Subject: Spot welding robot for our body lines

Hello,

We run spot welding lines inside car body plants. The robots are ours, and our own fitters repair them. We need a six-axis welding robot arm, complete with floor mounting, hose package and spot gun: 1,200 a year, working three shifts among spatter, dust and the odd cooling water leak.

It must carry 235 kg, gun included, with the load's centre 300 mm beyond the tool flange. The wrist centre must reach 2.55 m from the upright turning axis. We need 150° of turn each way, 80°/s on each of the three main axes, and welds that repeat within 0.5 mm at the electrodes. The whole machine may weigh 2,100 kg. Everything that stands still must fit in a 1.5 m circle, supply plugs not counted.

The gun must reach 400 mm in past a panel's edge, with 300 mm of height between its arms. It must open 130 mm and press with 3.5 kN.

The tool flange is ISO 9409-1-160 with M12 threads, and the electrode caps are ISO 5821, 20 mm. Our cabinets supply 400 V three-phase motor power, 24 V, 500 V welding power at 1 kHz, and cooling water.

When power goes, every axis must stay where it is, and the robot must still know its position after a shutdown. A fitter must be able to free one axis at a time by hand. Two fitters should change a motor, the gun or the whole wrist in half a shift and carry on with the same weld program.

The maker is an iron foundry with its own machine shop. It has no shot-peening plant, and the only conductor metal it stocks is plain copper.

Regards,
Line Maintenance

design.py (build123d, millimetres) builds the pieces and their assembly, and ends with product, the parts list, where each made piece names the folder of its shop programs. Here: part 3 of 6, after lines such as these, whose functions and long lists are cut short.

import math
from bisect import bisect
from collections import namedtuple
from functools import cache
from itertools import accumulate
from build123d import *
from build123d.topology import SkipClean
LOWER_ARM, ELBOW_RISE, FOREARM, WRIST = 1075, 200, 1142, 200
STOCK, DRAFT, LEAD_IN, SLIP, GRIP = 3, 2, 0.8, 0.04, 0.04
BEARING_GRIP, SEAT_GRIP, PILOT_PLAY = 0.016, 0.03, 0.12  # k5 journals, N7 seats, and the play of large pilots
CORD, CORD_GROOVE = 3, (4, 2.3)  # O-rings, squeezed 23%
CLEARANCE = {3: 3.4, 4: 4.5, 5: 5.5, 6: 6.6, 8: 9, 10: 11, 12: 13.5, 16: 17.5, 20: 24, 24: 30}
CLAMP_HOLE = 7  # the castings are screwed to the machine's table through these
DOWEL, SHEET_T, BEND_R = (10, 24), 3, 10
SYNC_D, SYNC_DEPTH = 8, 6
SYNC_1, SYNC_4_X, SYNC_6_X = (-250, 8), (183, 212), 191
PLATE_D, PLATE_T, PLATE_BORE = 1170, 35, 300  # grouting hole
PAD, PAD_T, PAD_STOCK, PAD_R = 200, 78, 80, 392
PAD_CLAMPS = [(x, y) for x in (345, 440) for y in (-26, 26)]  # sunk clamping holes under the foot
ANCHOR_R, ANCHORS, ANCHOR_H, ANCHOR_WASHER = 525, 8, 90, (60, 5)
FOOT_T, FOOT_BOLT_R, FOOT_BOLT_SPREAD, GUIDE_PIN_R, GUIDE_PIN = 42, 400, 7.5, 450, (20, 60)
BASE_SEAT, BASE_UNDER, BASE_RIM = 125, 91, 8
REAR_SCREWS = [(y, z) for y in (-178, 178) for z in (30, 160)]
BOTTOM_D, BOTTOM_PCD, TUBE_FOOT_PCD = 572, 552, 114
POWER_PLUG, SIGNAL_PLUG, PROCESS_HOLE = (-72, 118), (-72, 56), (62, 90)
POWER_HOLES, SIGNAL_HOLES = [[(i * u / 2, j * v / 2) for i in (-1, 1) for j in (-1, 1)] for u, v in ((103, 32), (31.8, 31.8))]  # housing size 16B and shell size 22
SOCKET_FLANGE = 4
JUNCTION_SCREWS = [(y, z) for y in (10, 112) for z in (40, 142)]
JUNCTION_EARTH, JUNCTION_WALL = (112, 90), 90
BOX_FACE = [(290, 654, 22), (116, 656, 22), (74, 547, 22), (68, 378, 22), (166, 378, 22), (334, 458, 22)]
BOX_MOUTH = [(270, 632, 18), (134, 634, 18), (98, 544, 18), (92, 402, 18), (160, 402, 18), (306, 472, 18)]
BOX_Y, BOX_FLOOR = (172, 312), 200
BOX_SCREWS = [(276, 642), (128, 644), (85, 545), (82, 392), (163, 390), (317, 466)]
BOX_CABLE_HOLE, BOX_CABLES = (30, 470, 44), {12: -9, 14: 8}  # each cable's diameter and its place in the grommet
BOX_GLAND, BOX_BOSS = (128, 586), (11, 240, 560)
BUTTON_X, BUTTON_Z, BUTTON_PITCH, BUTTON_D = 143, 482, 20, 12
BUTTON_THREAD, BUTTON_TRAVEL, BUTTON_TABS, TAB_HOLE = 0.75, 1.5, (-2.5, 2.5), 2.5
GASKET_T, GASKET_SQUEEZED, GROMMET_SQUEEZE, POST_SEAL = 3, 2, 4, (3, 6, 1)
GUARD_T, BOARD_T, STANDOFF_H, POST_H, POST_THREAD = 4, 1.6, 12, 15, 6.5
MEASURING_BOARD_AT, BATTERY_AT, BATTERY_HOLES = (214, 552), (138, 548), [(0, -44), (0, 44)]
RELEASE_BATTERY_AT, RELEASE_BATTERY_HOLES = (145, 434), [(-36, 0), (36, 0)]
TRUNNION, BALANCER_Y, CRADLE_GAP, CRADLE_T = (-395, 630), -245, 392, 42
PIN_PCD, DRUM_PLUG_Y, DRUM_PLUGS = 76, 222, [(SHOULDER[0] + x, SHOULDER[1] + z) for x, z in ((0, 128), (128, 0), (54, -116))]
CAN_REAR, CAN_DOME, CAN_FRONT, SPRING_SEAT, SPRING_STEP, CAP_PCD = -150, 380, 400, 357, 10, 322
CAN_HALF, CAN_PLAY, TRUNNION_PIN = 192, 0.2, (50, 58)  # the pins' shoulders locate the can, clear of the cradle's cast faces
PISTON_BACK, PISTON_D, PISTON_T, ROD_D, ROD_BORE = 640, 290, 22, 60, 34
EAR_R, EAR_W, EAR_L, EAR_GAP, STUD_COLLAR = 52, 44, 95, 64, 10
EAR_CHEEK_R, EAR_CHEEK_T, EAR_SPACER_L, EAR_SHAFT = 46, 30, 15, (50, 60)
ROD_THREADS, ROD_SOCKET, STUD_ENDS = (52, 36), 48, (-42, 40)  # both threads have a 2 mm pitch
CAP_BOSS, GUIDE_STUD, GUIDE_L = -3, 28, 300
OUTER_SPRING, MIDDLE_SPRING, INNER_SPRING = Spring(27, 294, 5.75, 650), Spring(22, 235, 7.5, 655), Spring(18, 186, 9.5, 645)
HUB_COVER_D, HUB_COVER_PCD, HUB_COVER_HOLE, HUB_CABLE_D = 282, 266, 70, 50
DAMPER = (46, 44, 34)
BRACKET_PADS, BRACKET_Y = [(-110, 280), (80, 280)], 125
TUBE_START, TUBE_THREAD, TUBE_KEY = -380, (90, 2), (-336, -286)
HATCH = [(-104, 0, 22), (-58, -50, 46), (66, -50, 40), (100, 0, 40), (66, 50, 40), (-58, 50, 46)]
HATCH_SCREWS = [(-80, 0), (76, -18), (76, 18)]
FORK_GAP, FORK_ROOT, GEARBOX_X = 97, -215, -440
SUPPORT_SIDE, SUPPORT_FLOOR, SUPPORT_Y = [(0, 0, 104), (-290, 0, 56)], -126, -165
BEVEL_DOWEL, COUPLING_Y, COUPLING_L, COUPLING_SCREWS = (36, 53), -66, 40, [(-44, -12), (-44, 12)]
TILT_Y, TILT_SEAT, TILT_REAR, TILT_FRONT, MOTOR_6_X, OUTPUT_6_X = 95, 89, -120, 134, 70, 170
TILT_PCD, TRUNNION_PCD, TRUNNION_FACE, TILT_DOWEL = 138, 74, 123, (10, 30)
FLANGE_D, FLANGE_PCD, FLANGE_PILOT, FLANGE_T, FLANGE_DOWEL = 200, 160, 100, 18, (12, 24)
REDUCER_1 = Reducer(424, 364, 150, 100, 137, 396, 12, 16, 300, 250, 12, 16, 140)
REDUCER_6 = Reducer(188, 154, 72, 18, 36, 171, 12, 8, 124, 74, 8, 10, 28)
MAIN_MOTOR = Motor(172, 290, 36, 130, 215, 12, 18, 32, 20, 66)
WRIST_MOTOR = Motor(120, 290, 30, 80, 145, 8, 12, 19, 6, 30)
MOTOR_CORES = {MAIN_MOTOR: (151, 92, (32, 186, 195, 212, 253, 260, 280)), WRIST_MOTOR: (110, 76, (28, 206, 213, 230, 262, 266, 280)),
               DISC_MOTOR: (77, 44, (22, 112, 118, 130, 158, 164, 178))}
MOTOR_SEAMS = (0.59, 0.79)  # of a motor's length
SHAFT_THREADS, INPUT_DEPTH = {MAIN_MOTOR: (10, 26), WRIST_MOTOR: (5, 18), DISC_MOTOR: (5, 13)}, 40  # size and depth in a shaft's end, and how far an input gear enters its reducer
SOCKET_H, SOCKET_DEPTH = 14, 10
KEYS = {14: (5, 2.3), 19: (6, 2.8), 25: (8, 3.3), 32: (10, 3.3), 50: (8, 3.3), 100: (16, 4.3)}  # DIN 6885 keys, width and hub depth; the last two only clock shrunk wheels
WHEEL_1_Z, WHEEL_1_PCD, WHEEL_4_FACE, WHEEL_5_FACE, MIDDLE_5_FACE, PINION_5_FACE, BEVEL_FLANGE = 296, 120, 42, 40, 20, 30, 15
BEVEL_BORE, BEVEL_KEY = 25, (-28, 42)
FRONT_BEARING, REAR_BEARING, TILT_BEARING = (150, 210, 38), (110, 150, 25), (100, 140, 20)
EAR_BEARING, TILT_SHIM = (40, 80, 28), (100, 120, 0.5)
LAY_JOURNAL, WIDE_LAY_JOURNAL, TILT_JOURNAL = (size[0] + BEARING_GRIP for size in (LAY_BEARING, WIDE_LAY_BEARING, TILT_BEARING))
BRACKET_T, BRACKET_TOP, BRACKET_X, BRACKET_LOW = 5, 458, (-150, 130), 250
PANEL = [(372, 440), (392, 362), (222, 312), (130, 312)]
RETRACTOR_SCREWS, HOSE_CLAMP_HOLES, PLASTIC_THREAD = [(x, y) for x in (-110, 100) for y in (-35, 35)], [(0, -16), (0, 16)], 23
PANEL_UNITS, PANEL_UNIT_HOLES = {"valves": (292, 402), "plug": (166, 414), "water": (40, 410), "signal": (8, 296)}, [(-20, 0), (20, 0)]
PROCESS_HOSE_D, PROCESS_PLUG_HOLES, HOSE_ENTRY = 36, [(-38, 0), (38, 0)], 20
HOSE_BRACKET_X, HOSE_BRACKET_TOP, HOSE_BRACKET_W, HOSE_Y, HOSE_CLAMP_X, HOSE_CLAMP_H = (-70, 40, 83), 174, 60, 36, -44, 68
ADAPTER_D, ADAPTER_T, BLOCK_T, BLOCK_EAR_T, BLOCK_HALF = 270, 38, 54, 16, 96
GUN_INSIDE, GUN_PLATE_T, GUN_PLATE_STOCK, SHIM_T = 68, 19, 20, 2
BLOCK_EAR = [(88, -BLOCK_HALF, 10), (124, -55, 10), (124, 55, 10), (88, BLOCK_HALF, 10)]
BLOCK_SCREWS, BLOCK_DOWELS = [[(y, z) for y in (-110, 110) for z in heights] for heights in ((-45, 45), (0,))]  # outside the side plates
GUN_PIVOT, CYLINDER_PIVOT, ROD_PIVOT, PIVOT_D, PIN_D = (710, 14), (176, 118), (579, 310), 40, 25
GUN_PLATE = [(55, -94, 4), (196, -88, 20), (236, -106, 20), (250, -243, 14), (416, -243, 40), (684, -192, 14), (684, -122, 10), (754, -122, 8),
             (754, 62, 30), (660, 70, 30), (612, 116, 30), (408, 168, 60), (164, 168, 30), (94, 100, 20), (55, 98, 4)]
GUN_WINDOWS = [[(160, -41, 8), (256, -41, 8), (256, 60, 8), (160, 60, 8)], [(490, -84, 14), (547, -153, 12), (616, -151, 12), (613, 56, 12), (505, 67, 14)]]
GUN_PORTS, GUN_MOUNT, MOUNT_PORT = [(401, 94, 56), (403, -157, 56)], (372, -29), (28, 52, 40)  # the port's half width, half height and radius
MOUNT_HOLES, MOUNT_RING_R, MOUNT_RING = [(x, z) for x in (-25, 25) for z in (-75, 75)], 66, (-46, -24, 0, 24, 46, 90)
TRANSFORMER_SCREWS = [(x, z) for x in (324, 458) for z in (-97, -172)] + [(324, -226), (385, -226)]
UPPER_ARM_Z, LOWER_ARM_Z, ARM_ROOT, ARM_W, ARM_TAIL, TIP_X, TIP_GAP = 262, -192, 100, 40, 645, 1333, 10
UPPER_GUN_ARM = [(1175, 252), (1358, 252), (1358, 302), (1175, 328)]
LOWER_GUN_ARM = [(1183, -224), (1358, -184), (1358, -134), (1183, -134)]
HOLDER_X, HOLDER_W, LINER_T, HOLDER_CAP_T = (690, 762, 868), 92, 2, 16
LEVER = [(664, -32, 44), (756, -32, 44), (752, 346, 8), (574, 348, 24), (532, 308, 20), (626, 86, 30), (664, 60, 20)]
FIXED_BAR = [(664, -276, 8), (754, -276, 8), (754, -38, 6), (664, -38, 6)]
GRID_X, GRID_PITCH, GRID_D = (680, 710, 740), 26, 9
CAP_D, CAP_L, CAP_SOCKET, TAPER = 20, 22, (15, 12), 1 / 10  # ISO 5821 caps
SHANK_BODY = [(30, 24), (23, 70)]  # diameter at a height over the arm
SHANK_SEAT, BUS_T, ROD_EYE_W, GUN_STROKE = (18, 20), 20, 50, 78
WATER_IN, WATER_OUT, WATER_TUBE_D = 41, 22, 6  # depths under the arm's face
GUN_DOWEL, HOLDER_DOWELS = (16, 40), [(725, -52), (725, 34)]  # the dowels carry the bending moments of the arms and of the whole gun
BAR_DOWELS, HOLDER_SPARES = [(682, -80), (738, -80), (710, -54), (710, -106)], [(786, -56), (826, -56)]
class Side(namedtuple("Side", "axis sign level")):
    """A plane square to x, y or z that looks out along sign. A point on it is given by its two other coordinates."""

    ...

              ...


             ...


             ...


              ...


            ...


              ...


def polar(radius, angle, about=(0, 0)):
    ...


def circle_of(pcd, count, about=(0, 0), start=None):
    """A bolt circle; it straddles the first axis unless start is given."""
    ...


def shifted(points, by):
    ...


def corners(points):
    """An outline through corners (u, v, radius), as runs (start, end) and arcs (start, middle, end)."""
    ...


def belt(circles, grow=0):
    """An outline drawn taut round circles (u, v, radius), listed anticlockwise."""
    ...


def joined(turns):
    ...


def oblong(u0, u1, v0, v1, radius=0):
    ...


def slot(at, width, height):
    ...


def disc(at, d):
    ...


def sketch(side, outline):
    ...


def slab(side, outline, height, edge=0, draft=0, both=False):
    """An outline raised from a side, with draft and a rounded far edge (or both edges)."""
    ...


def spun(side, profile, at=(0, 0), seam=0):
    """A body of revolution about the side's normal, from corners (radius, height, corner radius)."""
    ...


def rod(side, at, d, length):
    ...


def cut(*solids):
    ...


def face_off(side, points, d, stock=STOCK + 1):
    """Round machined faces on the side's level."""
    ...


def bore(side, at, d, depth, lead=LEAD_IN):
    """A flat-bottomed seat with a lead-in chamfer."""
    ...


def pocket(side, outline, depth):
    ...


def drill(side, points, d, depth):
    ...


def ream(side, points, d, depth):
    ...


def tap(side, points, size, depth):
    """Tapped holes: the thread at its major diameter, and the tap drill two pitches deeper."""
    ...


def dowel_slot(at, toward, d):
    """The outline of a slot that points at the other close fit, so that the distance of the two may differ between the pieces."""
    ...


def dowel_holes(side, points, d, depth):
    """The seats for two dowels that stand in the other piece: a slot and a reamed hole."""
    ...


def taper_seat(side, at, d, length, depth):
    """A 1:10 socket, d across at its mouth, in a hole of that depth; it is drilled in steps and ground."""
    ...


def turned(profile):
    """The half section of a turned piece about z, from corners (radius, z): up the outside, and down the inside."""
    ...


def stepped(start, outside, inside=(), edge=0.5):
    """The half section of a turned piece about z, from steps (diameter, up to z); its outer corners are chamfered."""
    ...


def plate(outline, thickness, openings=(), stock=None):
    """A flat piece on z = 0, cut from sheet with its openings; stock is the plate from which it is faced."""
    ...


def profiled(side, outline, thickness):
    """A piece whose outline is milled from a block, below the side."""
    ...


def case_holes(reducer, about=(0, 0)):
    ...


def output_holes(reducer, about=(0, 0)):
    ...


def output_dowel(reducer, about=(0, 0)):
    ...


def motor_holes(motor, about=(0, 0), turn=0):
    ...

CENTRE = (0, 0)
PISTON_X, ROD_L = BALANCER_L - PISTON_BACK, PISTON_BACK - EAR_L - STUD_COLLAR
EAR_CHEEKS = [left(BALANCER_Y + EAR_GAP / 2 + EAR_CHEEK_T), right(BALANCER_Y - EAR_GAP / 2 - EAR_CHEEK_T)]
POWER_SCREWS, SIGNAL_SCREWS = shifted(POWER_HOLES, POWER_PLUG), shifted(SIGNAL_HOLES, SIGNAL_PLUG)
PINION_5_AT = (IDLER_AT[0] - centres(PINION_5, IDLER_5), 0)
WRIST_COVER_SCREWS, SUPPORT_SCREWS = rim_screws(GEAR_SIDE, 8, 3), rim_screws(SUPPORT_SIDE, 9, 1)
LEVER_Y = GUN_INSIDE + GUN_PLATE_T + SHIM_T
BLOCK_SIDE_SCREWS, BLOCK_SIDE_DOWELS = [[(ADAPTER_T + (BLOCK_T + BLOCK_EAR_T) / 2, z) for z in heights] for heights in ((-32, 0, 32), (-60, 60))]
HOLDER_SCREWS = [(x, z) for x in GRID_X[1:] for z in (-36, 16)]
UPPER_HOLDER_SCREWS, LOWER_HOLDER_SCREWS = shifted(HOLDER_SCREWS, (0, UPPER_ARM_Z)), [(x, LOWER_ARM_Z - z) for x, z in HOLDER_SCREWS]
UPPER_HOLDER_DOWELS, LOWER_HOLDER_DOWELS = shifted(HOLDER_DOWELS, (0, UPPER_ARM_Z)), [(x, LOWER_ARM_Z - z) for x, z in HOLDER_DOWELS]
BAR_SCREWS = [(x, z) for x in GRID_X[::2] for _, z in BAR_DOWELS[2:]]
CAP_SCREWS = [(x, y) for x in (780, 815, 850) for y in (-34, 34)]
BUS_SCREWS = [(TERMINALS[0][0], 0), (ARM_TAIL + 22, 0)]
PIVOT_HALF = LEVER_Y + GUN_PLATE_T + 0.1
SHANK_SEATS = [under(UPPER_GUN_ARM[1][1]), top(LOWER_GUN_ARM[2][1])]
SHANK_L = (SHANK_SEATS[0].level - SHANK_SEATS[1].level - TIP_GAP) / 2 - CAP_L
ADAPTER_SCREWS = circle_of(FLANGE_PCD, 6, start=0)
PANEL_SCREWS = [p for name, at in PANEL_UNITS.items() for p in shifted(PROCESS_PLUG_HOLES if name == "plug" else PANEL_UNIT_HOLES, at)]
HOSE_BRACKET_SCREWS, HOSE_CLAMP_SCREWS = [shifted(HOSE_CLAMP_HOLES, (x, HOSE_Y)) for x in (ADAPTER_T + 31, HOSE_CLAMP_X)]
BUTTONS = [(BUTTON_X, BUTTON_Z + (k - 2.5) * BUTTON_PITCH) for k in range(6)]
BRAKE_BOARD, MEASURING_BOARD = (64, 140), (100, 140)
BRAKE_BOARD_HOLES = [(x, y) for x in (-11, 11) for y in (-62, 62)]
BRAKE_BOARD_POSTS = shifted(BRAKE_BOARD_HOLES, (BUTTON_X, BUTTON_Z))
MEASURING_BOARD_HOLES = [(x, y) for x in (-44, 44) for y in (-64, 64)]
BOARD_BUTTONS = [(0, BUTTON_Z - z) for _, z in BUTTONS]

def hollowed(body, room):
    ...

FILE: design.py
def make_support_trunnion():
    """Hollow right trunnion of axis 5; the cable of motor 6 runs through it."""
    shoulder = 4 - SUPPORT_FLOOR + TILT_SHIM[2]
    with BuildPart() as trunnion:
        revolve(stepped(TILT_SEAT, [(TILT_BEARING[0] - SLIP, TILT_Y + 1), (TILT_JOURNAL, shoulder), (112, shoulder + 6)], [(40, TRUNNION_FACE), (94, shoulder + 6)], 1), Axis.Z)
        drill(under(TILT_SEAT), circle_of(TRUNNION_PCD, 8), CLEARANCE[10], TRUNNION_FACE - TILT_SEAT)
    return trunnion.part


def make_turning_disc():
    """ISO 9409-1-160-11-M12 flange on the output of gearbox 6."""
    with BuildPart() as flange:
        revolve(stepped(OUTPUT_6_X - 3, [(138, WRIST - FLANGE_T), (FLANGE_D, WRIST)], [(REDUCER_6.out_d, OUTPUT_6_X), (14, WRIST - FLANGE_T), (94, WRIST - 8), (FLANGE_PILOT, WRIST)], 1), Axis.Z)
        drill(under(OUTPUT_6_X), output_holes(REDUCER_6), CLEARANCE[10], 12)
        tap(top(WRIST - FLANGE_T), [CENTRE], 16, 21)  # oil plug of axis 6
        tap(top(WRIST), circle_of(FLANGE_PCD, 12, start=90)[1:], 12, FLANGE_T + 4)
        ream(top(WRIST), [(0, FLANGE_PCD / 2)], FLANGE_DOWEL[0], 12)
        ream(front(FLANGE_D / 2), [(0, SYNC_6_X)], SYNC_D, SYNC_DEPTH)
    return flange.part


def make_trunnion_pin():
    """Goes through the cradle into the balancer's bush; its flange bears on z = 0, and its shoulder locates the can."""
    shoulder = CAN_HALF + CAN_PLAY - CRADLE_GAP / 2 - CRADLE_T
    with BuildPart() as pin:
        revolve(stepped(shoulder - 24, [(TRUNNION_PIN[0] - SLIP, shoulder), (TRUNNION_PIN[1] - SLIP, 0), (98, 8)], edge=1), Axis.Z)
        drill(top(8), circle_of(PIN_PCD, 4), CLEARANCE[8], 8)
    return pin.part


def make_piston():
    """Its two spigots centre the outer and the inner spring; the middle one bears on z = 0 and is centred by the can."""
    with BuildPart() as piston:
        revolve(stepped(-PISTON_T, [(PISTON_D, -SPRING_STEP), *((spring.outer - 2 * spring.wire - 2, z) for spring, z in ((OUTER_SPRING, 0), (INNER_SPRING, 12)))], [(ROD_THREADS[0], 12)], 1), Axis.Z)
    return piston.part


def make_piston_rod():
    """Hollow rod, screwed into the piston."""
    with BuildPart() as tube:
        revolve(stepped(-PISTON_T, [(ROD_THREADS[0], 6), (ROD_THREADS[0] - 3, 12), (ROD_D - 2 * SLIP, ROD_L)], [(ROD_BORE, ROD_L - ROD_SOCKET), (ROD_THREADS[1], ROD_L)], 1), Axis.Z)
    return tube.part

def make_ear_stud():
    """Joins the hollow rod, which ends on z = 0, to the ear."""
    with BuildPart() as stud:
        revolve(stepped(STUD_ENDS[0], [(ROD_THREADS[1], -6), (ROD_THREADS[1] - 3, 0), (ROD_D - 2, STUD_COLLAR), (16, STUD_COLLAR + 6), (20, STUD_ENDS[1])], edge=1), Axis.Z)
    return stud.part


def make_guide_rod():
    """Fixed in the cap, whose boss lies on z = 0; guides the hollow rod from inside."""
    with BuildPart() as guide:
        revolve(stepped(-GUIDE_STUD, [(20, -5), (16, 0), (30, GUIDE_L), (26 + 1.5 * GRIP, GUIDE_L + 30)], edge=1), Axis.Z)
    return guide.part


def make_guide_bush():
    with BuildPart() as bush:
        revolve(stepped(GUIDE_L, [(ROD_BORE - 0.4, GUIDE_L + 30)], [(26, GUIDE_L + 30)]), Axis.Z)
    return bush.part


def make_guide_ring():
    """Bronze ring in the can's front boss, in which the rod slides. Its bore closes to size when it is pressed in."""
    with BuildPart() as ring:
        revolve(stepped(-40, [(ROD_D + 10.09, 0), (ROD_D + 24, 6)], [(ROD_D + 0.1, 6)], 1), Axis.Z)
    return ring.part


def make_ear_shaft():
    """Pressed into the lower arm's fork until its shoulder holds bearing and spacer against the faced cheek; with an M20 pulling thread."""
    shoulder = EAR_CHEEKS[1].level - BALANCER_Y + EAR_BEARING[2] / 2
    with BuildPart() as shaft:
        revolve(stepped(-EAR_GAP - 2 * EAR_CHEEK_T, [(EAR_BEARING[0] - SLIP / 2, shoulder), (EAR_SHAFT[0], -EAR_CHEEK_T), (EAR_SHAFT[1] + GRIP, 0)], edge=1), Axis.Z)
        tap(top(0), [CENTRE], 20, 22)
    return shaft.part


def sleeve(bore_d, outside, length):
    with BuildPart() as ring:
        revolve(stepped(0, [(outside, length)], [(bore_d, length)]), Axis.Z)
    return ring.part


def make_ear_spacer():
    return sleeve(EAR_BEARING[0] + 0.2, EAR_SHAFT[0], EAR_SPACER_L)


def ear_casting():
    tail = 8 - EAR_L - STOCK
    return hollowed(slab(left(-EAR_W / 2), belt([(0, 0, EAR_R), (tail, 22, 8), (tail, -22, 8)]), EAR_W, 3, both=True), [rod(left(-EAR_W), CENTRE, 64, 2 * EAR_W)])


def make_ear():
    """Cast eye of the piston rod, round its spherical roller bearing."""
    with BuildPart() as ear:
        add(ear_casting())
        face_off(rear(-EAR_L), [CENTRE], 80)
        bore(left(EAR_W / 2), CENTRE, EAR_BEARING[1] - SEAT_GRIP, (EAR_W + EAR_BEARING[2]) / 2)
        bore(left(-EAR_BEARING[2] / 2), CENTRE, 70, (EAR_W - EAR_BEARING[2]) / 2 + 0.5, 0)
        tap(rear(-EAR_L), [CENTRE], 20, 34)
    return ear.part


# ---------------------------------------------------------------- plate and sheet

def discs(points, d):
    return [disc(at, d) for at in points]


def flat(outline, thickness, openings):
    with BuildPart() as piece:
        plate(outline, thickness, openings)
    return piece.part


def make_floor_plate():
    with BuildPart() as floor:
        plate(disc(CENTRE, PLATE_D), PLATE_T, [disc(CENTRE, PLATE_BORE)])
        drill(top(PLATE_T), circle_of(2 * ANCHOR_R, ANCHORS), CLEARANCE[20], PLATE_T)
    return floor.part


def make_floor_pad():
    """Faced, tapped and reamed once all four are welded on."""
    with BuildPart() as pad:
        plate(oblong(PAD_R - PAD / 2, PAD_R + PAD / 2, -PAD / 2, PAD / 2, 5), PAD_T, stock=PAD_STOCK)
        tap(top(PAD_T), [polar(FOOT_BOLT_R, way * FOOT_BOLT_SPREAD) for way in (1, -1)], 24, 50)
        ream(top(PAD_T), [(GUIDE_PIN_R, 0)], GUIDE_PIN[0], GUIDE_PIN[1] / 2 + 1)
        for d, depth in ((14, 40), (CLAMP_HOLE, PAD_STOCK)):
            drill(top(PAD_STOCK), PAD_CLAMPS, d, depth)
    return pad.part


def make_bottom_plate():
    return flat(disc(CENTRE, BOTTOM_D), 2, discs(circle_of(BOTTOM_PCD, 4, start=0), CLEARANCE[6]))


def make_connector_plate():
    """Closes the cable tunnel and takes the power and signal sockets."""
    sockets = [oblong(POWER_PLUG[0] - 43, POWER_PLUG[0] + 43, POWER_PLUG[1] - 17.5, POWER_PLUG[1] + 17.5, 3), disc(SIGNAL_PLUG, 32), disc(PROCESS_HOLE, 60)]
    return flat(oblong(-192, 192, 8, 184, 8), SHEET_T, sockets + discs([*REAR_SCREWS, *JUNCTION_SCREWS, JUNCTION_EARTH], CLEARANCE[6]) + discs(POWER_SCREWS, CLEARANCE[4]) + discs(SIGNAL_SCREWS, CLEARANCE[3]))


def make_board_cover():
    """Closes the board cavity; the six sealed brake release buttons and a cable gland are screwed into its holes."""
    return flat(corners(BOX_FACE), SHEET_T, discs(BOX_SCREWS, CLEARANCE[6]) + discs([*BUTTONS, BOX_GLAND], BUTTON_D + 0.3) + discs(BRAKE_BOARD_POSTS, CLEARANCE[3]))


def make_board_gasket():
    """Closed-cell foam under the board cover, which squeezes it by a third."""
    return flat(corners(BOX_FACE), GASKET_T, [corners(BOX_MOUTH), *discs(BOX_SCREWS, CLEARANCE[6])])


def make_button_guard():
    """Keeps the brake release buttons from being pressed by accident."""
    return flat(oblong(BUTTON_X - 18, BUTTON_X + 18, BUTTON_Z - 70, BUTTON_Z + 70, 9), GUARD_T, discs(BUTTONS, BUTTON_D + 3) + discs(BRAKE_BOARD_POSTS, 4))


def make_hub_cover():
    """Closes a screw well of the lower arm; the harness leaves by its centre hole."""
    return flat(disc(CENTRE, HUB_COVER_D), SHEET_T, [disc(CENTRE, HUB_COVER_HOLE), *discs(circle_of(HUB_COVER_PCD, 4), CLEARANCE[6])])


def make_hatch_cover():
    return flat(corners(HATCH), SHEET_T, discs(HATCH_SCREWS, CLEARANCE[5]))


def make_support_cover():
    return flat(belt(SUPPORT_SIDE), SHEET_T, discs(SUPPORT_SCREWS, CLEARANCE[6]))


def make_dress_bracket():
    """Saddle over the arm housing: the retractor stands on it, and its left leg runs forward as the valve panel."""
    inner, outer, radius, knee = BRACKET_Y, BRACKET_Y + BRACKET_T, BEND_R, BRACKET_TOP - BRACKET_T
    with BuildPart() as bracket:
        saddle = [(-outer, BRACKET_LOW), (-inner, BRACKET_LOW), (-inner, knee, radius), (inner, knee, radius), (inner, BRACKET_LOW), (outer, BRACKET_LOW),
                  (outer, BRACKET_TOP, radius + BRACKET_T), (-outer, BRACKET_TOP, radius + BRACKET_T)]
        extrude(sketch(front(BRACKET_X[0]), corners(saddle)), BRACKET_X[1] - BRACKET_X[0], dir=(1, 0, 0))
        extrude(sketch(left(inner), corners([(BRACKET_X[1], PANEL[0][1]), *PANEL])), BRACKET_T, dir=(0, 1, 0))
        cut(*(rod(left(-outer), at, CLEARANCE[10], 2 * outer) for at in BRACKET_PADS))
        cut(*(rod(left(inner), at, CLEARANCE[6], BRACKET_T) for at in PANEL_SCREWS))
        cut(rod(left(inner), PANEL_UNITS["plug"], PROCESS_HOSE_D + 2, BRACKET_T))  # the process hose enters the plug from behind
        cut(*(rod(top(knee), at, CLEARANCE[8], BRACKET_T) for at in RETRACTOR_SCREWS))
    return bracket.part


def make_hose_bracket():
    """Z strip that holds the hose clamp over the wrist."""
    (back, web, toe), high, t = HOSE_BRACKET_X, HOSE_BRACKET_TOP, BRACKET_T
    with BuildPart() as bracket:
        strip = [(toe, BLOCK_HALF), (toe, BLOCK_HALF + t), (web + t, BLOCK_HALF + t, BEND_R), (web + t, high, BEND_R + t), (back, high), (back, high - t),
                 (web, high - t, BEND_R), (web, BLOCK_HALF, BEND_R + t)]
        extrude(sketch(left(HOSE_Y - HOSE_BRACKET_W / 2), corners(strip)), HOSE_BRACKET_W, dir=(0, 1, 0))
        cut(*(rod(top(BLOCK_HALF), at, CLEARANCE[8], high) for at in HOSE_BRACKET_SCREWS + HOSE_CLAMP_SCREWS))
    return bracket.part


# ---------------------------------------------------------------- welding gun

def make_gun_adapter():
    """Fits the ISO 9409-1-160 flange on z = 0, and stays on it when the gun is changed. Its flats clear the wrist."""
    with BuildPart() as adapter:
        revolve(stepped(-6, [(FLANGE_PILOT - PILOT_PLAY, 0), (ADAPTER_D, ADAPTER_T)], [(40, ADAPTER_T)], 1), Axis.Z)
        for way in (1, -1):
            pocket(under(0), oblong(-105, 105, *sorted((way * FLANGE_D / 2, way * (ADAPTER_D / 2 + 12))), 12), ADAPTER_T + 0.5)
        face_off(top(ADAPTER_T - 14), ADAPTER_SCREWS, 20, 14)
        drill(top(ADAPTER_T - 14), ADAPTER_SCREWS, CLEARANCE[12], ADAPTER_T - 14)
        tap(top(ADAPTER_T), BLOCK_SCREWS, 12, 28)
        ream(top(ADAPTER_T), BLOCK_DOWELS, FLANGE_DOWEL[0], 13)
        ream(under(0), [(0, FLANGE_PCD / 2)], FLANGE_DOWEL[0], 13)
    return adapter.part


def make_gun_block():
    """Back block, dowelled between the side plates. The finished gun is dowelled and screwed to the adapter by its two ears."""
    face, ears = front(ADAPTER_T + BLOCK_T), front(ADAPTER_T + BLOCK_EAR_T)
    with BuildPart() as block:
        profiled(face, corners(BLOCK_EAR + [(-y, -z, r) for y, z, r in BLOCK_EAR]), BLOCK_T)
        for side in (left(GUN_INSIDE), right(-GUN_INSIDE)):
            pocket(face, oblong(*sorted((side.level, 2 * side.level)), -BLOCK_HALF - 14, BLOCK_HALF + 14, 12), BLOCK_T - BLOCK_EAR_T)
            tap(side, BLOCK_SIDE_SCREWS, 10, 24)
            ream(side, BLOCK_SIDE_DOWELS, GUN_DOWEL[0], 22)
        drill(ears, BLOCK_SCREWS, CLEARANCE[12], BLOCK_EAR_T)
        dowel_holes(ears, BLOCK_DOWELS, FLANGE_DOWEL[0], BLOCK_EAR_T + 1)
        tap(top(BLOCK_HALF), HOSE_BRACKET_SCREWS, 8, 18)
    return block.part


def mount_port():
    """An upright oblong with a bulge in each flank."""
    half, high, radius = MOUNT_PORT
    rise = math.sqrt(radius ** 2 - half ** 2)
    flank = [[complex(half, -high)], [complex(half, -rise), radius, complex(half, rise)], [complex(half, high)]]
    return joined([[complex(*GUN_MOUNT) + way * p for p in turn] for way in (1, -1) for turn in flank])


def make_gun_plate():
    """Side plate, faced to thickness and drawn flat with the gun's z as its y; the ring of holes is the spare side mount."""
    with BuildPart() as side:
        plate(corners(GUN_PLATE), GUN_PLATE_T, [*map(corners, GUN_WINDOWS), *(disc(port, port[2]) for port in GUN_PORTS), mount_port()], GUN_PLATE_STOCK)
        face = top(GUN_PLATE_T)
        bore(face, GUN_PIVOT, PIVOT_D, GUN_PLATE_T + 0.5)
        ream(face, [CYLINDER_PIVOT], PIN_D, GUN_PLATE_T + 1)
        drill(face, BLOCK_SIDE_SCREWS + TRANSFORMER_SCREWS + shifted(MOUNT_HOLES, GUN_MOUNT), CLEARANCE[10], GUN_PLATE_T)
        drill(face, [polar(way * MOUNT_RING_R, angle, GUN_MOUNT) for angle in MOUNT_RING for way in (1, -1)], CLEARANCE[6], GUN_PLATE_T)
        tap(face, BAR_SCREWS, 12, GUN_PLATE_T + 4)
        ream(face, BAR_DOWELS + BLOCK_SIDE_DOWELS, GUN_DOWEL[0], GUN_PLATE_T + 1)
    return side.part


def grid(z0, z1, taken):
    """The rows of spare holes; these arms are dowelled in one place and can't be moved along them."""
    return [(x, z) for x in GRID_X for z in range(z0, z1, GRID_PITCH) if all(math.dist((x, z), at) > 20 for at in taken)]


def make_gun_lever():
    """One of the two levers that swing the upper arm."""
    with BuildPart() as lever:
        plate(corners(LEVER), GUN_PLATE_T, stock=GUN_PLATE_STOCK)
        face = top(GUN_PLATE_T)
        bore(face, GUN_PIVOT, PIVOT_D + 4, GUN_PLATE_T + 0.5)
        ream(face, [ROD_PIVOT], PIN_D, GUN_PLATE_T + 1)
        ream(face, UPPER_HOLDER_DOWELS, GUN_DOWEL[0], GUN_PLATE_T + 1)
        drill(face, UPPER_HOLDER_SCREWS, CLEARANCE[10], GUN_PLATE_T)
        drill(face, grid(96, 335, UPPER_HOLDER_SCREWS + UPPER_HOLDER_DOWELS), GRID_D, GUN_PLATE_T)
    return lever.part


def make_fixed_bar():
    """One of the two bars that carry the lower arm."""
    with BuildPart() as bar:
        plate(corners(FIXED_BAR), GUN_PLATE_T, stock=GUN_PLATE_STOCK)
        face = top(GUN_PLATE_T)
        drill(face, BAR_SCREWS, CLEARANCE[12], GUN_PLATE_T)
        ream(face, BAR_DOWELS + LOWER_HOLDER_DOWELS, GUN_DOWEL[0], GUN_PLATE_T + 1)
        drill(face, LOWER_HOLDER_SCREWS, CLEARANCE[10], GUN_PLATE_T)
        drill(face, grid(-260, -50, BAR_SCREWS + BAR_DOWELS + LOWER_HOLDER_SCREWS + LOWER_HOLDER_DOWELS), GRID_D, GUN_PLATE_T)
    return bar.part


def make_bar_shim():
    return flat(oblong(664, 754, -122, -38, 6), SHIM_T, discs(BAR_SCREWS, CLEARANCE[12]) + discs(BAR_DOWELS, CLEARANCE[16]))


def make_arm_holder():
    """Channel for an arm's root, whose middle lies on z = 0, with a wide tail that fits between the levers."""
    (tail, neck, nose), half, high = HOLDER_X, HOLDER_W / 2, ARM_ROOT / 2
    plan = [(tail, -LEVER_Y, 2), (neck, -LEVER_Y, 2), (neck, -half, 12), (nose, -half, 4), (nose, half, 4), (neck, half, 12), (neck, LEVER_Y, 2), (tail, LEVER_Y, 2)]
    with BuildPart() as holder:
        profiled(top(high), corners(plan), ARM_ROOT + 16)
        pocket(top(high), oblong(tail - 14, nose + 14, -ARM_W / 2 - LINER_T, ARM_W / 2 + LINER_T, 12), ARM_ROOT + LINER_T)
        tap(top(high), CAP_SCREWS, 10, 26)
        for side in (left(LEVER_Y), right(-LEVER_Y)):
            tap(side, HOLDER_SCREWS, 10, 24)
            ream(side, HOLDER_DOWELS, GUN_DOWEL[0], 22)
            tap(side.sunk(LEVER_Y - half), HOLDER_SPARES, 6, 12)
    return holder.part


def make_holder_cap():
    """Squeezes the arm into its holder."""
    with BuildPart() as cap:
        profiled(top(HOLDER_CAP_T), oblong(HOLDER_X[1], HOLDER_X[2], -HOLDER_W / 2, HOLDER_W / 2, 4), HOLDER_CAP_T)
        drill(top(HOLDER_CAP_T), CAP_SCREWS, CLEARANCE[10], HOLDER_CAP_T)
    return cap.part


def gun_arm(middle, nose, seat):
    """Copper arm with a cooling pipe's groove in each flank: the left one feeds the water tube, the right one drains the room round it."""
    root = [(x, middle + way * ARM_ROOT / 2, r) for x, way, r in ((900, 1, 150), (ARM_TAIL, 1, 2), (ARM_TAIL, -1, 2), (900, -1, 150))]
    outline = root + [(*nose[0], 150), (*nose[1], 8), (*nose[2], 8), (*nose[3], 150)]
    with BuildPart() as arm:
        profiled(left(ARM_W / 2), corners(outline), ARM_W)
        for side, depth in ((left(ARM_W / 2), WATER_IN), (right(-ARM_W / 2), WATER_OUT)):
            water = seat.sunk(depth).level
            pocket(side, oblong(ARM_TAIL - 8, TIP_X + 6, water - 6, water + 6, 6), 9)
            drill(side.sunk(9), [(TIP_X, water)], 5, ARM_W / 2 - 9)
        taper_seat(seat, (TIP_X, 0), *SHANK_SEAT, WATER_OUT + 6)
        ream(seat, [(TIP_X, 0)], WATER_TUBE_D, WATER_IN + 3)
        tap(Side(2, seat.sign, middle + seat.sign * ARM_ROOT / 2), BUS_SCREWS[1:], 10, 22)
    return arm.part


def make_upper_gun_arm():
    return gun_arm(UPPER_ARM_Z, UPPER_GUN_ARM, SHANK_SEATS[0])


def make_lower_gun_arm():
    return gun_arm(LOWER_ARM_Z, LOWER_GUN_ARM, SHANK_SEATS[1])


def make_electrode_shank():
    """Water-cooled shank with a 1:10 taper at each end; the arm's face lies on z = 0. Neither taper bottoms, and a drift goes in behind each."""
    (seat, depth), (socket, _), slope, water = SHANK_SEAT, CAP_SOCKET, TAPER / 2, 4.5
    foot, nose, collar = 2 - depth, SHANK_L + 10, SHANK_BODY[0][0] / 2
    with BuildPart() as shank:
        revolve(turned([*(((seat + GRIP) / 2 + slope * z, z) for z in (foot, 3)), (collar - 1, 3), (collar, 4), *((d / 2, z) for d, z in SHANK_BODY), (CAP_D / 2, SHANK_L - 2),
                        *(((socket + GRIP) / 2 - slope * (z - SHANK_L), z) for z in (SHANK_L - 2, nose)),
                        (water + 1, nose), (water, nose - 1), (water, foot + 1), (water + 1, foot)]), Axis.Z)
    return shank.part


def make_bus_bar():
    """Carries the welding current from the transformer to the lower arm."""
    with BuildPart() as bar:
        profiled(top(BUS_T), oblong(BUS_SCREWS[0][0] - 24, BUS_SCREWS[1][0] + 20, -ARM_W / 2, ARM_W / 2, 4), BUS_T)
        drill(top(BUS_T), BUS_SCREWS, CLEARANCE[10], BUS_T)
    return bar.part


def gun_pin(d, half, screw):
    """A pin between two washers, tapped at both ends."""
    with BuildPart() as pin:
        revolve(stepped(-half, [(d - SLIP, half)], edge=1), Axis.Z)
        for side in (top(half), under(-half)):
            tap(side, [CENTRE], screw, 2.5 * screw)
    return pin.part


def make_pivot_shaft():
    return gun_pin(PIVOT_D, PIVOT_HALF, 12)


def make_rod_pin():
    return gun_pin(PIN_D, LEVER_Y + GUN_PLATE_T, 8)


def make_cylinder_pin():
    return gun_pin(PIN_D, GUN_INSIDE + GUN_PLATE_T, 8)


def make_pivot_cap():
    with BuildPart() as cap:
        revolve(stepped(0, [(80, 5), (52, 10)], [(CLEARANCE[12], 10)], 1), Axis.Z)
    return cap.part


def make_rod_spacer():
    return sleeve(PIN_D + 0.5, PIN_D + 10, LEVER_Y - ROD_EYE_W / 2 - 0.1)


# ---------------------------------------------------------------- bought parts

def hexagon(across):
    return corners([polar(across / math.sqrt(3), 60 * k) for k in range(6)])


def ring(bore_d, outside, z0, z1):
    return spun(top(0), [(bore_d / 2, z0), (outside / 2, z0), (outside / 2, z1), (bore_d / 2, z1)])


@cache
def cap_screw(size, length):
    """ISO 4762."""
    head, key = {3: (5.5, 2.5), 4: (7, 3), 5: (8.5, 4), 6: (10, 5), 8: (13, 6), 10: (16, 8), 12: (18, 10), 16: (24, 14)}[size]
    with BuildPart() as screw:
        add(spun(top(0), [(0, -length), (size / 2, -length), (size / 2, 0), (head / 2, 0), (head / 2, 0.9 * size), (head / 2 - 0.1 * size, size), (0, size)]))
        cut(slab(under(size), hexagon(key), 0.55 * size))
    return screw.part


@cache
def button_screw(size, length):
    """ISO 7380."""
    head, key = {5: (9.5, 3), 6: (10.5, 4), 8: (14, 5)}[size]
    with BuildPart() as screw:
        add(spun(top(0), [(0, -length), (size / 2, -length), (size / 2, 0), (head / 2, 0), (head / 2 - 0.1 * size, 0.55 * size, 0.35 * size), (0, 0.55 * size)]))
        cut(slab(under(0.55 * size), hexagon(key), 0.35 * size))
    return screw.part


def make_foot_bolt():
    with BuildPart() as bolt:  # ISO 4017 M24 x 90
        add([slab(top(0), hexagon(36), 15), rod(under(0), CENTRE, 24, 90)])
    return bolt.part


@cache
def hexagon_nut(size):
    """ISO 4032."""
    across, high = {3: (5.5, 2.4), 4: (7, 3.2), 20: (30, 18)}[size]
    with BuildPart() as nut:
        add(slab(top(0), hexagon(across), high))
        cut(rod(top(0), CENTRE, size, high))
    return nut.part


@cache
def set_screw(size, length):
    """ISO 4026 set screws, and screw plugs of the same form."""
    with BuildPart() as screw:
        add(rod(under(0), CENTRE, size, length))
        cut(slab(under(0), hexagon(size / 2), size / 3))
    return screw.part


@cache
def dowel(d, length):
    return spun(top(0), [(0, 0), (d / 2 - 0.5, 0), (d / 2, 1), (d / 2, length - 1), (d / 2 - 0.5, length), (0, length)])


@cache
def washer(bore_d, outside, thickness):
    return ring(bore_d, outside, 0, thickness)


def make_anchor_washer():
    side, thickness = ANCHOR_WASHER  # DIN 436
    return unit([slab(top(0), oblong(-side / 2, side / 2, -side / 2, side / 2), thickness)], hollows=[rod(top(0), CENTRE, 22, thickness)])


def parallel_key(d, z0, z1, depth, height):
    """DIN 6885 A, in its seat."""
    return slab(front(d / 2 - depth), slot((0, (z0 + z1) / 2), KEYS[d][0], z1 - z0), height)


@cache
def inner_ring(size):
    """A bearing's inner ring with its rolling elements, which run in the outer ring's track."""
    (r0, r1), width = (d / 2 for d in size[:2]), size[2]
    a, b = r0 + 0.3 * (r1 - r0), r0 + 0.8 * (r1 - r0) - 0.05
    return spun(top(0), [(r0, 0), (a, 0), (a, 0.25 * width), (b, 0.25 * width), (b, 0.75 * width), (a, 0.75 * width), (a, width), (r0, width)])


@cache
def outer_ring(size):
    (r0, r1), width = (d / 2 for d in size[:2]), size[2]
    a, b, z0, z1 = r0 + 0.7 * (r1 - r0), r0 + 0.8 * (r1 - r0), 0.25 * width - 0.05, 0.75 * width + 0.05
    return spun(top(0), [(a, 0), (r1, 0), (r1, width), (a, width), (a, z1), (b, z1), (b, z0), (a, z0)])


@cache
def lip_seal(size):
    """DIN 3760 A, with its 0.2 oversize outside; its open side faces the oil at +z."""
    r0, r1, width = size[0] / 2, size[1] / 2 + 0.1, size[2]
    return spun(top(0), [(r0 + 1, 0), (r1, 0), (r1, width), (r1 - 2, width), (r1 - 2, 2), (r0 + 3, 2), (r0 + 3, 0.8 * width), (r0, 0.8 * width), (r0, 0.6 * width)])


def make_lock_nut():
    with BuildPart() as nut:  # the sizes of a KM 18
        add(ring(TUBE_THREAD[0], 120, 0, 16))
        cut(*(slab(top(0), oblong(56, 62, -5, 5), 16).rotate(Axis.Z, 90 * k) for k in range(4)))
    return nut.part


def make_standoff():
    with BuildPart() as post:
        add([slab(top(0), hexagon(5.5), STANDOFF_H), rod(under(0), CENTRE, 3, 6)])
        cut(rod(under(STANDOFF_H), CENTRE, 3, 7))
    return post.part


def make_spacer_post():
    with BuildPart() as post:
        add(slab(top(0), hexagon(5.5), POST_H))
        cut(*(rod(end, CENTRE, 3, POST_THREAD) for end in (top(0), under(POST_H))))
    return post.part


def make_release_button():
    """Sealed 12 mm panel button; its head bears on z = 0, and its two tabs are soldered into the brake board."""
    tabs = [slab(under(-18), oblong(x - 0.25, x + 0.25, -1.1, 1.1), 5) for x in BUTTON_TABS]
    return unit([rod(top(0), CENTRE, BUTTON_D + 2, 1.5), rod(under(0), CENTRE, BUTTON_D, 12), rod(under(0), CENTRE, 10, 18), *tabs], hollows=[rod(top(-1.1 - BUTTON_TRAVEL), CENTRE, 9.2, 5)])


def make_button_plunger():
    return unit([rod(top(-1), CENTRE, 9, 2.8)])


@cache
def panel_nut(across):
    """Thin nut of a 12 mm button or gland."""
    return unit([slab(top(0), hexagon(across), 3)], hollows=[rod(top(0), CENTRE, BUTTON_D, 3)])


def make_cable_gland():
    """M12 x 1.5."""
    dome = spun(top(0), [(0, -8), (6, -8), (6, 5.5), (8.4, 5.5), (8.4, 16), (6, 22), (0, 22)])
    return unit([dome, slab(top(0), hexagon(15), 3.5)], hollows=[rod(top(-8), CENTRE, 6, 30)])


def make_damper():
    with BuildPart() as damper:
        add([slab(top(0), oblong(-DAMPER[0] / 2, DAMPER[0] / 2, -DAMPER[1] / 2, DAMPER[1] / 2, 6), DAMPER[2], 4)])
        cut(rod(top(0), CENTRE, CLEARANCE[12], DAMPER[2]), rod(top(12), CENTRE, 20, DAMPER[2]))
    return damper.part


def cut_square(across, corner):
    half = across / 2
    return corners([(sx * x, sy * y, 4) for sx, sy in ((1, 1), (-1, 1), (-1, -1), (1, -1)) for x, y in [(half, half - corner), (half - corner, half)][::sx * sy]])


def motor_layout(motor):
    """Diameters of the stator, rotor, shaft and bearings, and where stator, rear wall, brake and resolver begin and end."""
    stator, rotor, levels = MOTOR_CORES[motor]
    return stator, rotor, motor.shaft + 8, 2 * motor.shaft + 16, levels


def motor_socket(motor):
    """The keyed socket on the lid, for phases, brake and resolver: the side and place of its mouth, and its diameter."""
    if motor is MAIN_MOTOR:
        return left(motor.square / 2 + SOCKET_H), (0, round(0.92 * motor.length)), 28
    return (top(motor.length + SOCKET_H), CENTRE, 28) if motor is WRIST_MOTOR else (rear(-SOCKET_DEPTH), (-28, motor.length + 8), 19)


@cache
def motor_housing(motor):
    stator, _, shaft, bearing, z = motor_layout(motor)
    half, body = motor.square / 2, cut_square(motor.square, motor.corner)
    (mouth, at, socket), lid = motor_socket(motor), motor.length - 8
    step, seam = (round(f * motor.length) for f in MOTOR_SEAMS)
    with BuildPart() as housing:
        add(slab(top(0), oblong(-half, half, -half, half, 0.08 * motor.square), motor.flange))
        add(slab(top(0), cut_square(motor.square - 4, motor.corner), seam))
        add([slab(top(step), body, seam - step - 2), slab(top(seam), body, motor.length - seam, 3.5), rod(under(0), CENTRE, motor.pilot - SLIP, 5)])
        add(rod(mouth.sunk(SOCKET_H + 2), at, socket, SOCKET_H + 2))
        cut(rod(mouth.sunk(SOCKET_DEPTH), at, round(0.62 * socket), SOCKET_DEPTH), slab(under(0), oblong(0, socket / 2 - 2, -1.5, 1.5), SOCKET_DEPTH).moved(mouth.at(at)))
        if motor is WRIST_MOTOR:
            cut(*(rod(under(motor.length), screw, 4, 7) for screw in COUPLING_SCREWS))
        cut(spun(top(0), [(0, -6), (shaft / 2 + 0.5, -6), (shaft / 2 + 0.5, 4), (bearing / 2, 4), (bearing / 2, z[0] - 4), (stator / 2, z[0] - 4), (stator / 2, z[2]),
                          (bearing / 2, z[2]), (bearing / 2, z[3]), (stator / 2, z[3]), (stator / 2, lid), (0, lid)]))
        cut(ring(motor.pilot - 3.2, motor.pilot + 1, -3.8, -1.2), *(rod(top(0), at, CLEARANCE[motor.screw], motor.flange) for at in motor_holes(motor)))
    return housing.part


@cache
def motor_stator(motor):
    """Twelve wound teeth in a laminated ring."""
    stator, rotor, _, _, z = motor_layout(motor)
    with BuildPart() as core:
        add(ring(rotor + 2, stator, z[0], z[1]))
        cut(*(slab(top(z[0]), oblong(rotor / 2 - 2, 0.44 * stator, -1.5, 1.5), z[1] - z[0]).rotate(Axis.Z, 30 * k) for k in range(12)))
    return core.part


def shaft_key(d, z0, z1, play=0):
    width, depth = KEYS[d]
    return slab(top(z0), oblong(0, d / 2 + depth - 0.3 + play, -width / 2, width / 2), z1 - z0)


@cache
def motor_rotor(motor):
    _, rotor, shaft, _, z = motor_layout(motor)
    with BuildPart() as spindle:
        revolve(stepped(-motor.reach, [(motor.shaft, -motor.shoulder), (shaft, z[0] + 4), (rotor, z[1] - 4), (shaft, z[4]), (shaft / 2, z[6])]), Axis.Z)
        add(shaft_key(motor.shaft, 2 - motor.reach, -motor.shoulder - 3))
        if motor in SHAFT_THREADS:
            cut(rod(top(-motor.reach), CENTRE, *SHAFT_THREADS[motor]))
    return spindle.part


@cache
def motor_brake(motor):
    stator, _, shaft, _, z = motor_layout(motor)
    with BuildPart() as brake:
        add(ring(shaft + 1, stator, z[3], z[4]))
        cut(ring(0.8 * stator, stator + 1, z[3] + 5, z[3] + 10))
    return brake.part


@cache
def motor_resolver(motor):
    _, _, shaft, bearing, z = motor_layout(motor)
    return spun(top(0), [(bearing / 2 - 4, z[4]), (bearing / 2 + 6, z[4]), (bearing / 2 + 6, z[5]), (bearing / 2, z[5]), (bearing / 2, z[6]), (shaft / 4 + 0.5, z[6]),
                         (shaft / 4 + 0.5, z[5]), (bearing / 2 - 4, z[5])])


@cache
def motor_bearing(motor):
    _, _, shaft, bearing, z = motor_layout(motor)
    return ring(shaft + 0.06, bearing, 0, z[3] - z[2])


def motor_bearing_places(motor, place):
    return [place * Pos(0, 0, z) for z in (4, motor_layout(motor)[4][2])]


@cache
def o_ring(bore_d, cord, z=0):
    with BuildPart() as seal:
        with Locations((0, 0, z)):
            Torus((bore_d + cord) / 2, cord / 2)
    return seal.part


def motor_o_ring(motor):
    """A 2 mm cord in the pilot's groove, which is 1.6 deep."""
    return o_ring(motor.pilot - 3.2, 2, -2.5)


def make_wrist_coupling():
    """Keyed in-line socket on the lid of motor 5, under the hatch, where the cable of motor 6 parts when the wrist comes off."""
    at = (COUPLING_Y, 0)
    mouths = [solid for z in (0, COUPLING_L - SOCKET_DEPTH) for solid in (rod(top(z), at, 12, SOCKET_DEPTH), slab(top(z), oblong(COUPLING_Y - 1, COUPLING_Y + 1, 0, 7.2), SOCKET_DEPTH))]
    return unit([rod(top(0), at, 17, COUPLING_L), slab(top(0), oblong(COUPLING_Y + 7, -37, -18, 18, 4), 3)], hollows=[*mouths, *(rod(top(0), screw, CLEARANCE[4], 3) for screw in COUPLING_SCREWS)])


def reducer_case(reducer):
    """Pin ring with its bolting flange and the outer tracks of the two main bearings."""
    out, body, end = reducer.out_d / 2 + 0.05, reducer.body_d / 2 - SLIP / 2, reducer.length
    track = (out + body) / 2
    with BuildPart() as case:
        add(spun(top(0), [(out, 6), (body, 6), (body, reducer.flange_from), (reducer.flange_d / 2, reducer.flange_from), (reducer.flange_d / 2, reducer.flange_to),
                          (body, reducer.flange_to), (body, end - 1), (body - 1, end), (out, end), (out, end - 12), (track, end - 18), (track, 24), (out, 18)]))
        cut(*(rod(top(0), at, CLEARANCE[reducer.screw], end) for at in case_holes(reducer)))
        cut(ring(reducer.body_d - 2 * CORD_GROOVE[1], reducer.body_d + 1, reducer.flange_to + 4, reducer.flange_to + 4 + CORD_GROOVE[0]))
    return case.part

def reducer_output(reducer):
    out, end = reducer.out_d / 2 - SLIP / 2, reducer.length
    track, middle = (reducer.out_d + reducer.body_d) / 4 - 0.1, (end + 6) / 2
    with BuildPart() as carrier:
        add(spun(top(0), [(reducer.bore / 2, 0), (out - 0.5, 0), (out, 0.5), (out, 18.05), (track, 24.05), (track, middle - 1), (0.5 * (out + reducer.bore / 2), middle - 1),
                          (0.5 * (out + reducer.bore / 2), middle + 1), (track, middle + 1), (track, end - 18.05), (out, end - 12.05), (out, end - 2), (reducer.bore / 2, end - 2)]))
        if reducer is REDUCER_1:
            cut(ring(reducer.bore - 1, reducer.bore + 12.1, 69.95, 90.05))  # track of the centre gear's bearing
        cut(*(rod(top(0), at, reducer.out_screw, 2 * reducer.out_screw) for at in output_holes(reducer)), rod(top(0), *output_dowel(reducer), DOWEL[0], 13))
        cut(ring(face_seal_d(reducer) - CORD_GROOVE[0], face_seal_d(reducer) + CORD_GROOVE[0], 0, CORD_GROOVE[1]))
    return carrier.part


def face_seal_d(reducer):
    return reducer.out_pcd - 2 * reducer.out_screw - 4


def case_o_ring(reducer):
    return o_ring(reducer.body_d - 2 * CORD_GROOVE[1], CORD, reducer.flange_to + 4 + CORD_GROOVE[0] / 2)


def face_o_ring(reducer):
    """Lies inside the bolt circle, so that no screw hole passes it by."""
    return o_ring(face_seal_d(reducer) - CORD, CORD, CORD_GROOVE[1] - CORD / 2)


def reducer_input(reducer, motor, flange):
    """Input gear, slid and keyed on the shaft of the motor whose flange lies that far from the output face; a screw through its middle draws it to the shoulder."""
    end, nose = flange - motor.shoulder, reducer.bore - 2
    with BuildPart() as gear:
        revolve(stepped(reducer.length - INPUT_DEPTH, [(nose, end)], [(CLEARANCE[SHAFT_THREADS[motor][0]], flange - motor.reach - 2), (motor.shaft, end)]), Axis.Z)
        cut(shaft_key(motor.shaft, flange - motor.reach, end, 0.3))
    return gear.part


def make_reducer_1_input():
    """Hollow centre gear of gearbox 1."""
    end = WHEEL_1_Z + 3 - BASE_SEAT
    with BuildPart() as gear:
        revolve(stepped(60, [(REDUCER_1.bore - 0.1, 70), (REDUCER_1.bore + 12, 90), (REDUCER_1.bore - 0.1, REDUCER_1.length), (138 - SLIP, end)], [(102, end)]), Axis.Z)
        cut(*(rod(under(end), at, 8, 16) for at in circle_of(WHEEL_1_PCD, 8)))
    return gear.part


def make_bevel_case():
    """Right-angle gearbox; its flange bears on z = 0, where a dowel in a radial slot clocks it, and the motor sits on its back."""
    half, deep = WRIST_MOTOR.square / 2, GEARBOX_X - PINION_5_AT[0]
    with BuildPart() as case:
        add([slab(top(0), oblong(-half, half, -half, half, 10), BEVEL_FLANGE), rod(under(0), CENTRE, 104 - SLIP, 52 - deep)])
        cut(rod(under(BEVEL_FLANGE), CENTRE, WRIST_MOTOR.pilot, 5.5), rod(under(BEVEL_FLANGE), CENTRE, 36.1, BEVEL_FLANGE - deep),
            rod(front(-60), (0, deep), 40.1, 120), rod(front(-30.1), (0, deep), 78, 50), *(rod(top(0), at, CLEARANCE[8], BEVEL_FLANGE) for at in motor_holes(WRIST_MOTOR)))
        cut(slab(top(0), dowel_slot((BEVEL_DOWEL[0], -BEVEL_DOWEL[1]), CENTRE, 6), 9))
    return case.part


def make_bevel_input():
    deep, end = GEARBOX_X - PINION_5_AT[0], BEVEL_FLANGE - WRIST_MOTOR.shoulder
    with BuildPart() as pinion:
        add(spun(top(0), [(0, deep + 22), (6, deep + 22), (10, deep + 40), (18, deep + 42), (18, end), (0, end)]))
        cut(rod(under(end), CENTRE, WRIST_MOTOR.shaft, 26), shaft_key(WRIST_MOTOR.shaft, end - 26, end, 0.3))
    return pinion.part


def make_bevel_output():
    with BuildPart() as crown:
        add(spun(top(0), [(BEVEL_BORE / 2, -46), (20, -46), (20, -30), (38, -30), (38, -10.5), (22, -7), (20, -7), (20, 47), (BEVEL_BORE / 2, 47)]))
        cut(shaft_key(BEVEL_BORE, -46, 47, 0.3))
    return crown.part


def make_spring(spring):
    """Ends closed and ground."""
    return ring(spring.outer - 2 * spring.wire, spring.outer, 0, SPRING_SEAT - PISTON_X)


def make_outer_spring():
    return make_spring(OUTER_SPRING)


def make_middle_spring():
    return make_spring(MIDDLE_SPRING)


def make_inner_spring():
    return make_spring(INNER_SPRING)


def board(size, mounting, tabs=()):
    return flat(oblong(-size[0] / 2, size[0] / 2, -size[1] / 2, size[1] / 2), BOARD_T, discs(mounting, 3.2) + discs(tabs, TAB_HOLE))


def make_measuring_board():
    return board(MEASURING_BOARD, MEASURING_BOARD_HOLES)


def make_brake_board():
    return board(BRAKE_BOARD, BRAKE_BOARD_HOLES, [(x, y) for _, y in BOARD_BUTTONS for x in BUTTON_TABS])


def brick(at, length, width, z0, z1, radius=4):
    return slab(top(z0), oblong(at[0] - length / 2, at[0] + length / 2, at[1] - width / 2, at[1] + width / 2, radius), z1 - z0, min(radius, z1 - z0) / 2)


def unit(solids, tapped=(), size=6, hollows=()):
    """A bought unit that stands on z = 0, with threads in its underside."""
    with BuildPart() as whole:
        add(solids)
        cut(*hollows, *(rod(top(0), at, size, 2 * size) for at in tapped))
    return whole.part


def make_battery():
    return unit([brick(CENTRE, 34, 72, 0, 34, 8), brick(CENTRE, 16, 98, 0, 2, 2)], hollows=[rod(top(0), at, CLEARANCE[3], 2) for at in BATTERY_HOLES])


def make_release_battery():
    """Feeds the brake release buttons when the cabinet's 24 V is gone."""
    return unit([brick(CENTRE, 56, 44, 0, 52), brick(CENTRE, 82, 12, 0, 2, 2)], hollows=[rod(top(0), at, CLEARANCE[3], 2) for at in RELEASE_BATTERY_HOLES])


def make_power_socket():
    return unit([brick(CENTRE, 113, 43, 0, SOCKET_FLANGE, 2), brick(CENTRE, 93, 40, 0, 29), brick((0, 23), 70, 8, 12, 40, 3)],
                hollows=[brick(CENTRE, 84, 33, 16, 40, 2), *(rod(top(0), at, CLEARANCE[4], SOCKET_FLANGE) for at in POWER_HOLES)])


def make_signal_socket():
    return unit([brick(CENTRE, 41, 41, 0, SOCKET_FLANGE, 2), rod(top(0), CENTRE, 35, 24)],
                hollows=[rod(top(10), CENTRE, 29, 20), brick((0, 14), 4, 4, 10, 34, 1), *(rod(top(0), at, CLEARANCE[3], SOCKET_FLANGE) for at in SIGNAL_HOLES)])


def make_earth_terminal():
    return unit([slab(top(0), belt([(0, 0, 5), (9, 0, 3)]), 1.7), rod(front(10), (0, 2.75), 5.4, 8)], hollows=[rod(top(0), CENTRE, 6.4, 2), rod(front(12.5), (0, 2.75), 3.8, 6)])


def make_drain_elbow():
    return unit([slab(top(0), hexagon(14), 19), rod(under(0), CENTRE, 10, 10), rod(rear(0), (0, 12), 6.5, 26)], hollows=[rod(under(14), CENTRE, 5, 24), rod(rear(0), (0, 12), 4.5, 26)])


@cache
def grommet(hole, bore_d, wall):
    """Slit rubber grommet in a wall that lies above z = 0."""
    r, lip = hole / 2, hole / 2 + 2.5
    return spun(top(0), [(bore_d / 2, -3, 2), (lip, -3, 2), (lip, 0), (r, 0), (r, wall), (lip, wall), (lip, wall + 3, 2), (bore_d / 2, wall + 3, 2)])


def make_box_grommet():
    """Split rubber plug that seals the two cables into the board cavity."""
    r, wall = (BOX_CABLE_HOLE[2] + GROMMET_SQUEEZE) / 2, BOX_FLOOR - BOX_Y[0]
    plug = spun(top(0), [(0, -3), (r + 2.5, -3, 2), (r + 2.5, 0), (r, 0), (r, wall), (r + 2.5, wall), (r + 2.5, wall + 3, 2), (0, wall + 3)])
    return unit([plug], hollows=[rod(top(-3), (x, 0), d, wall + 6) for d, x in BOX_CABLES.items()])
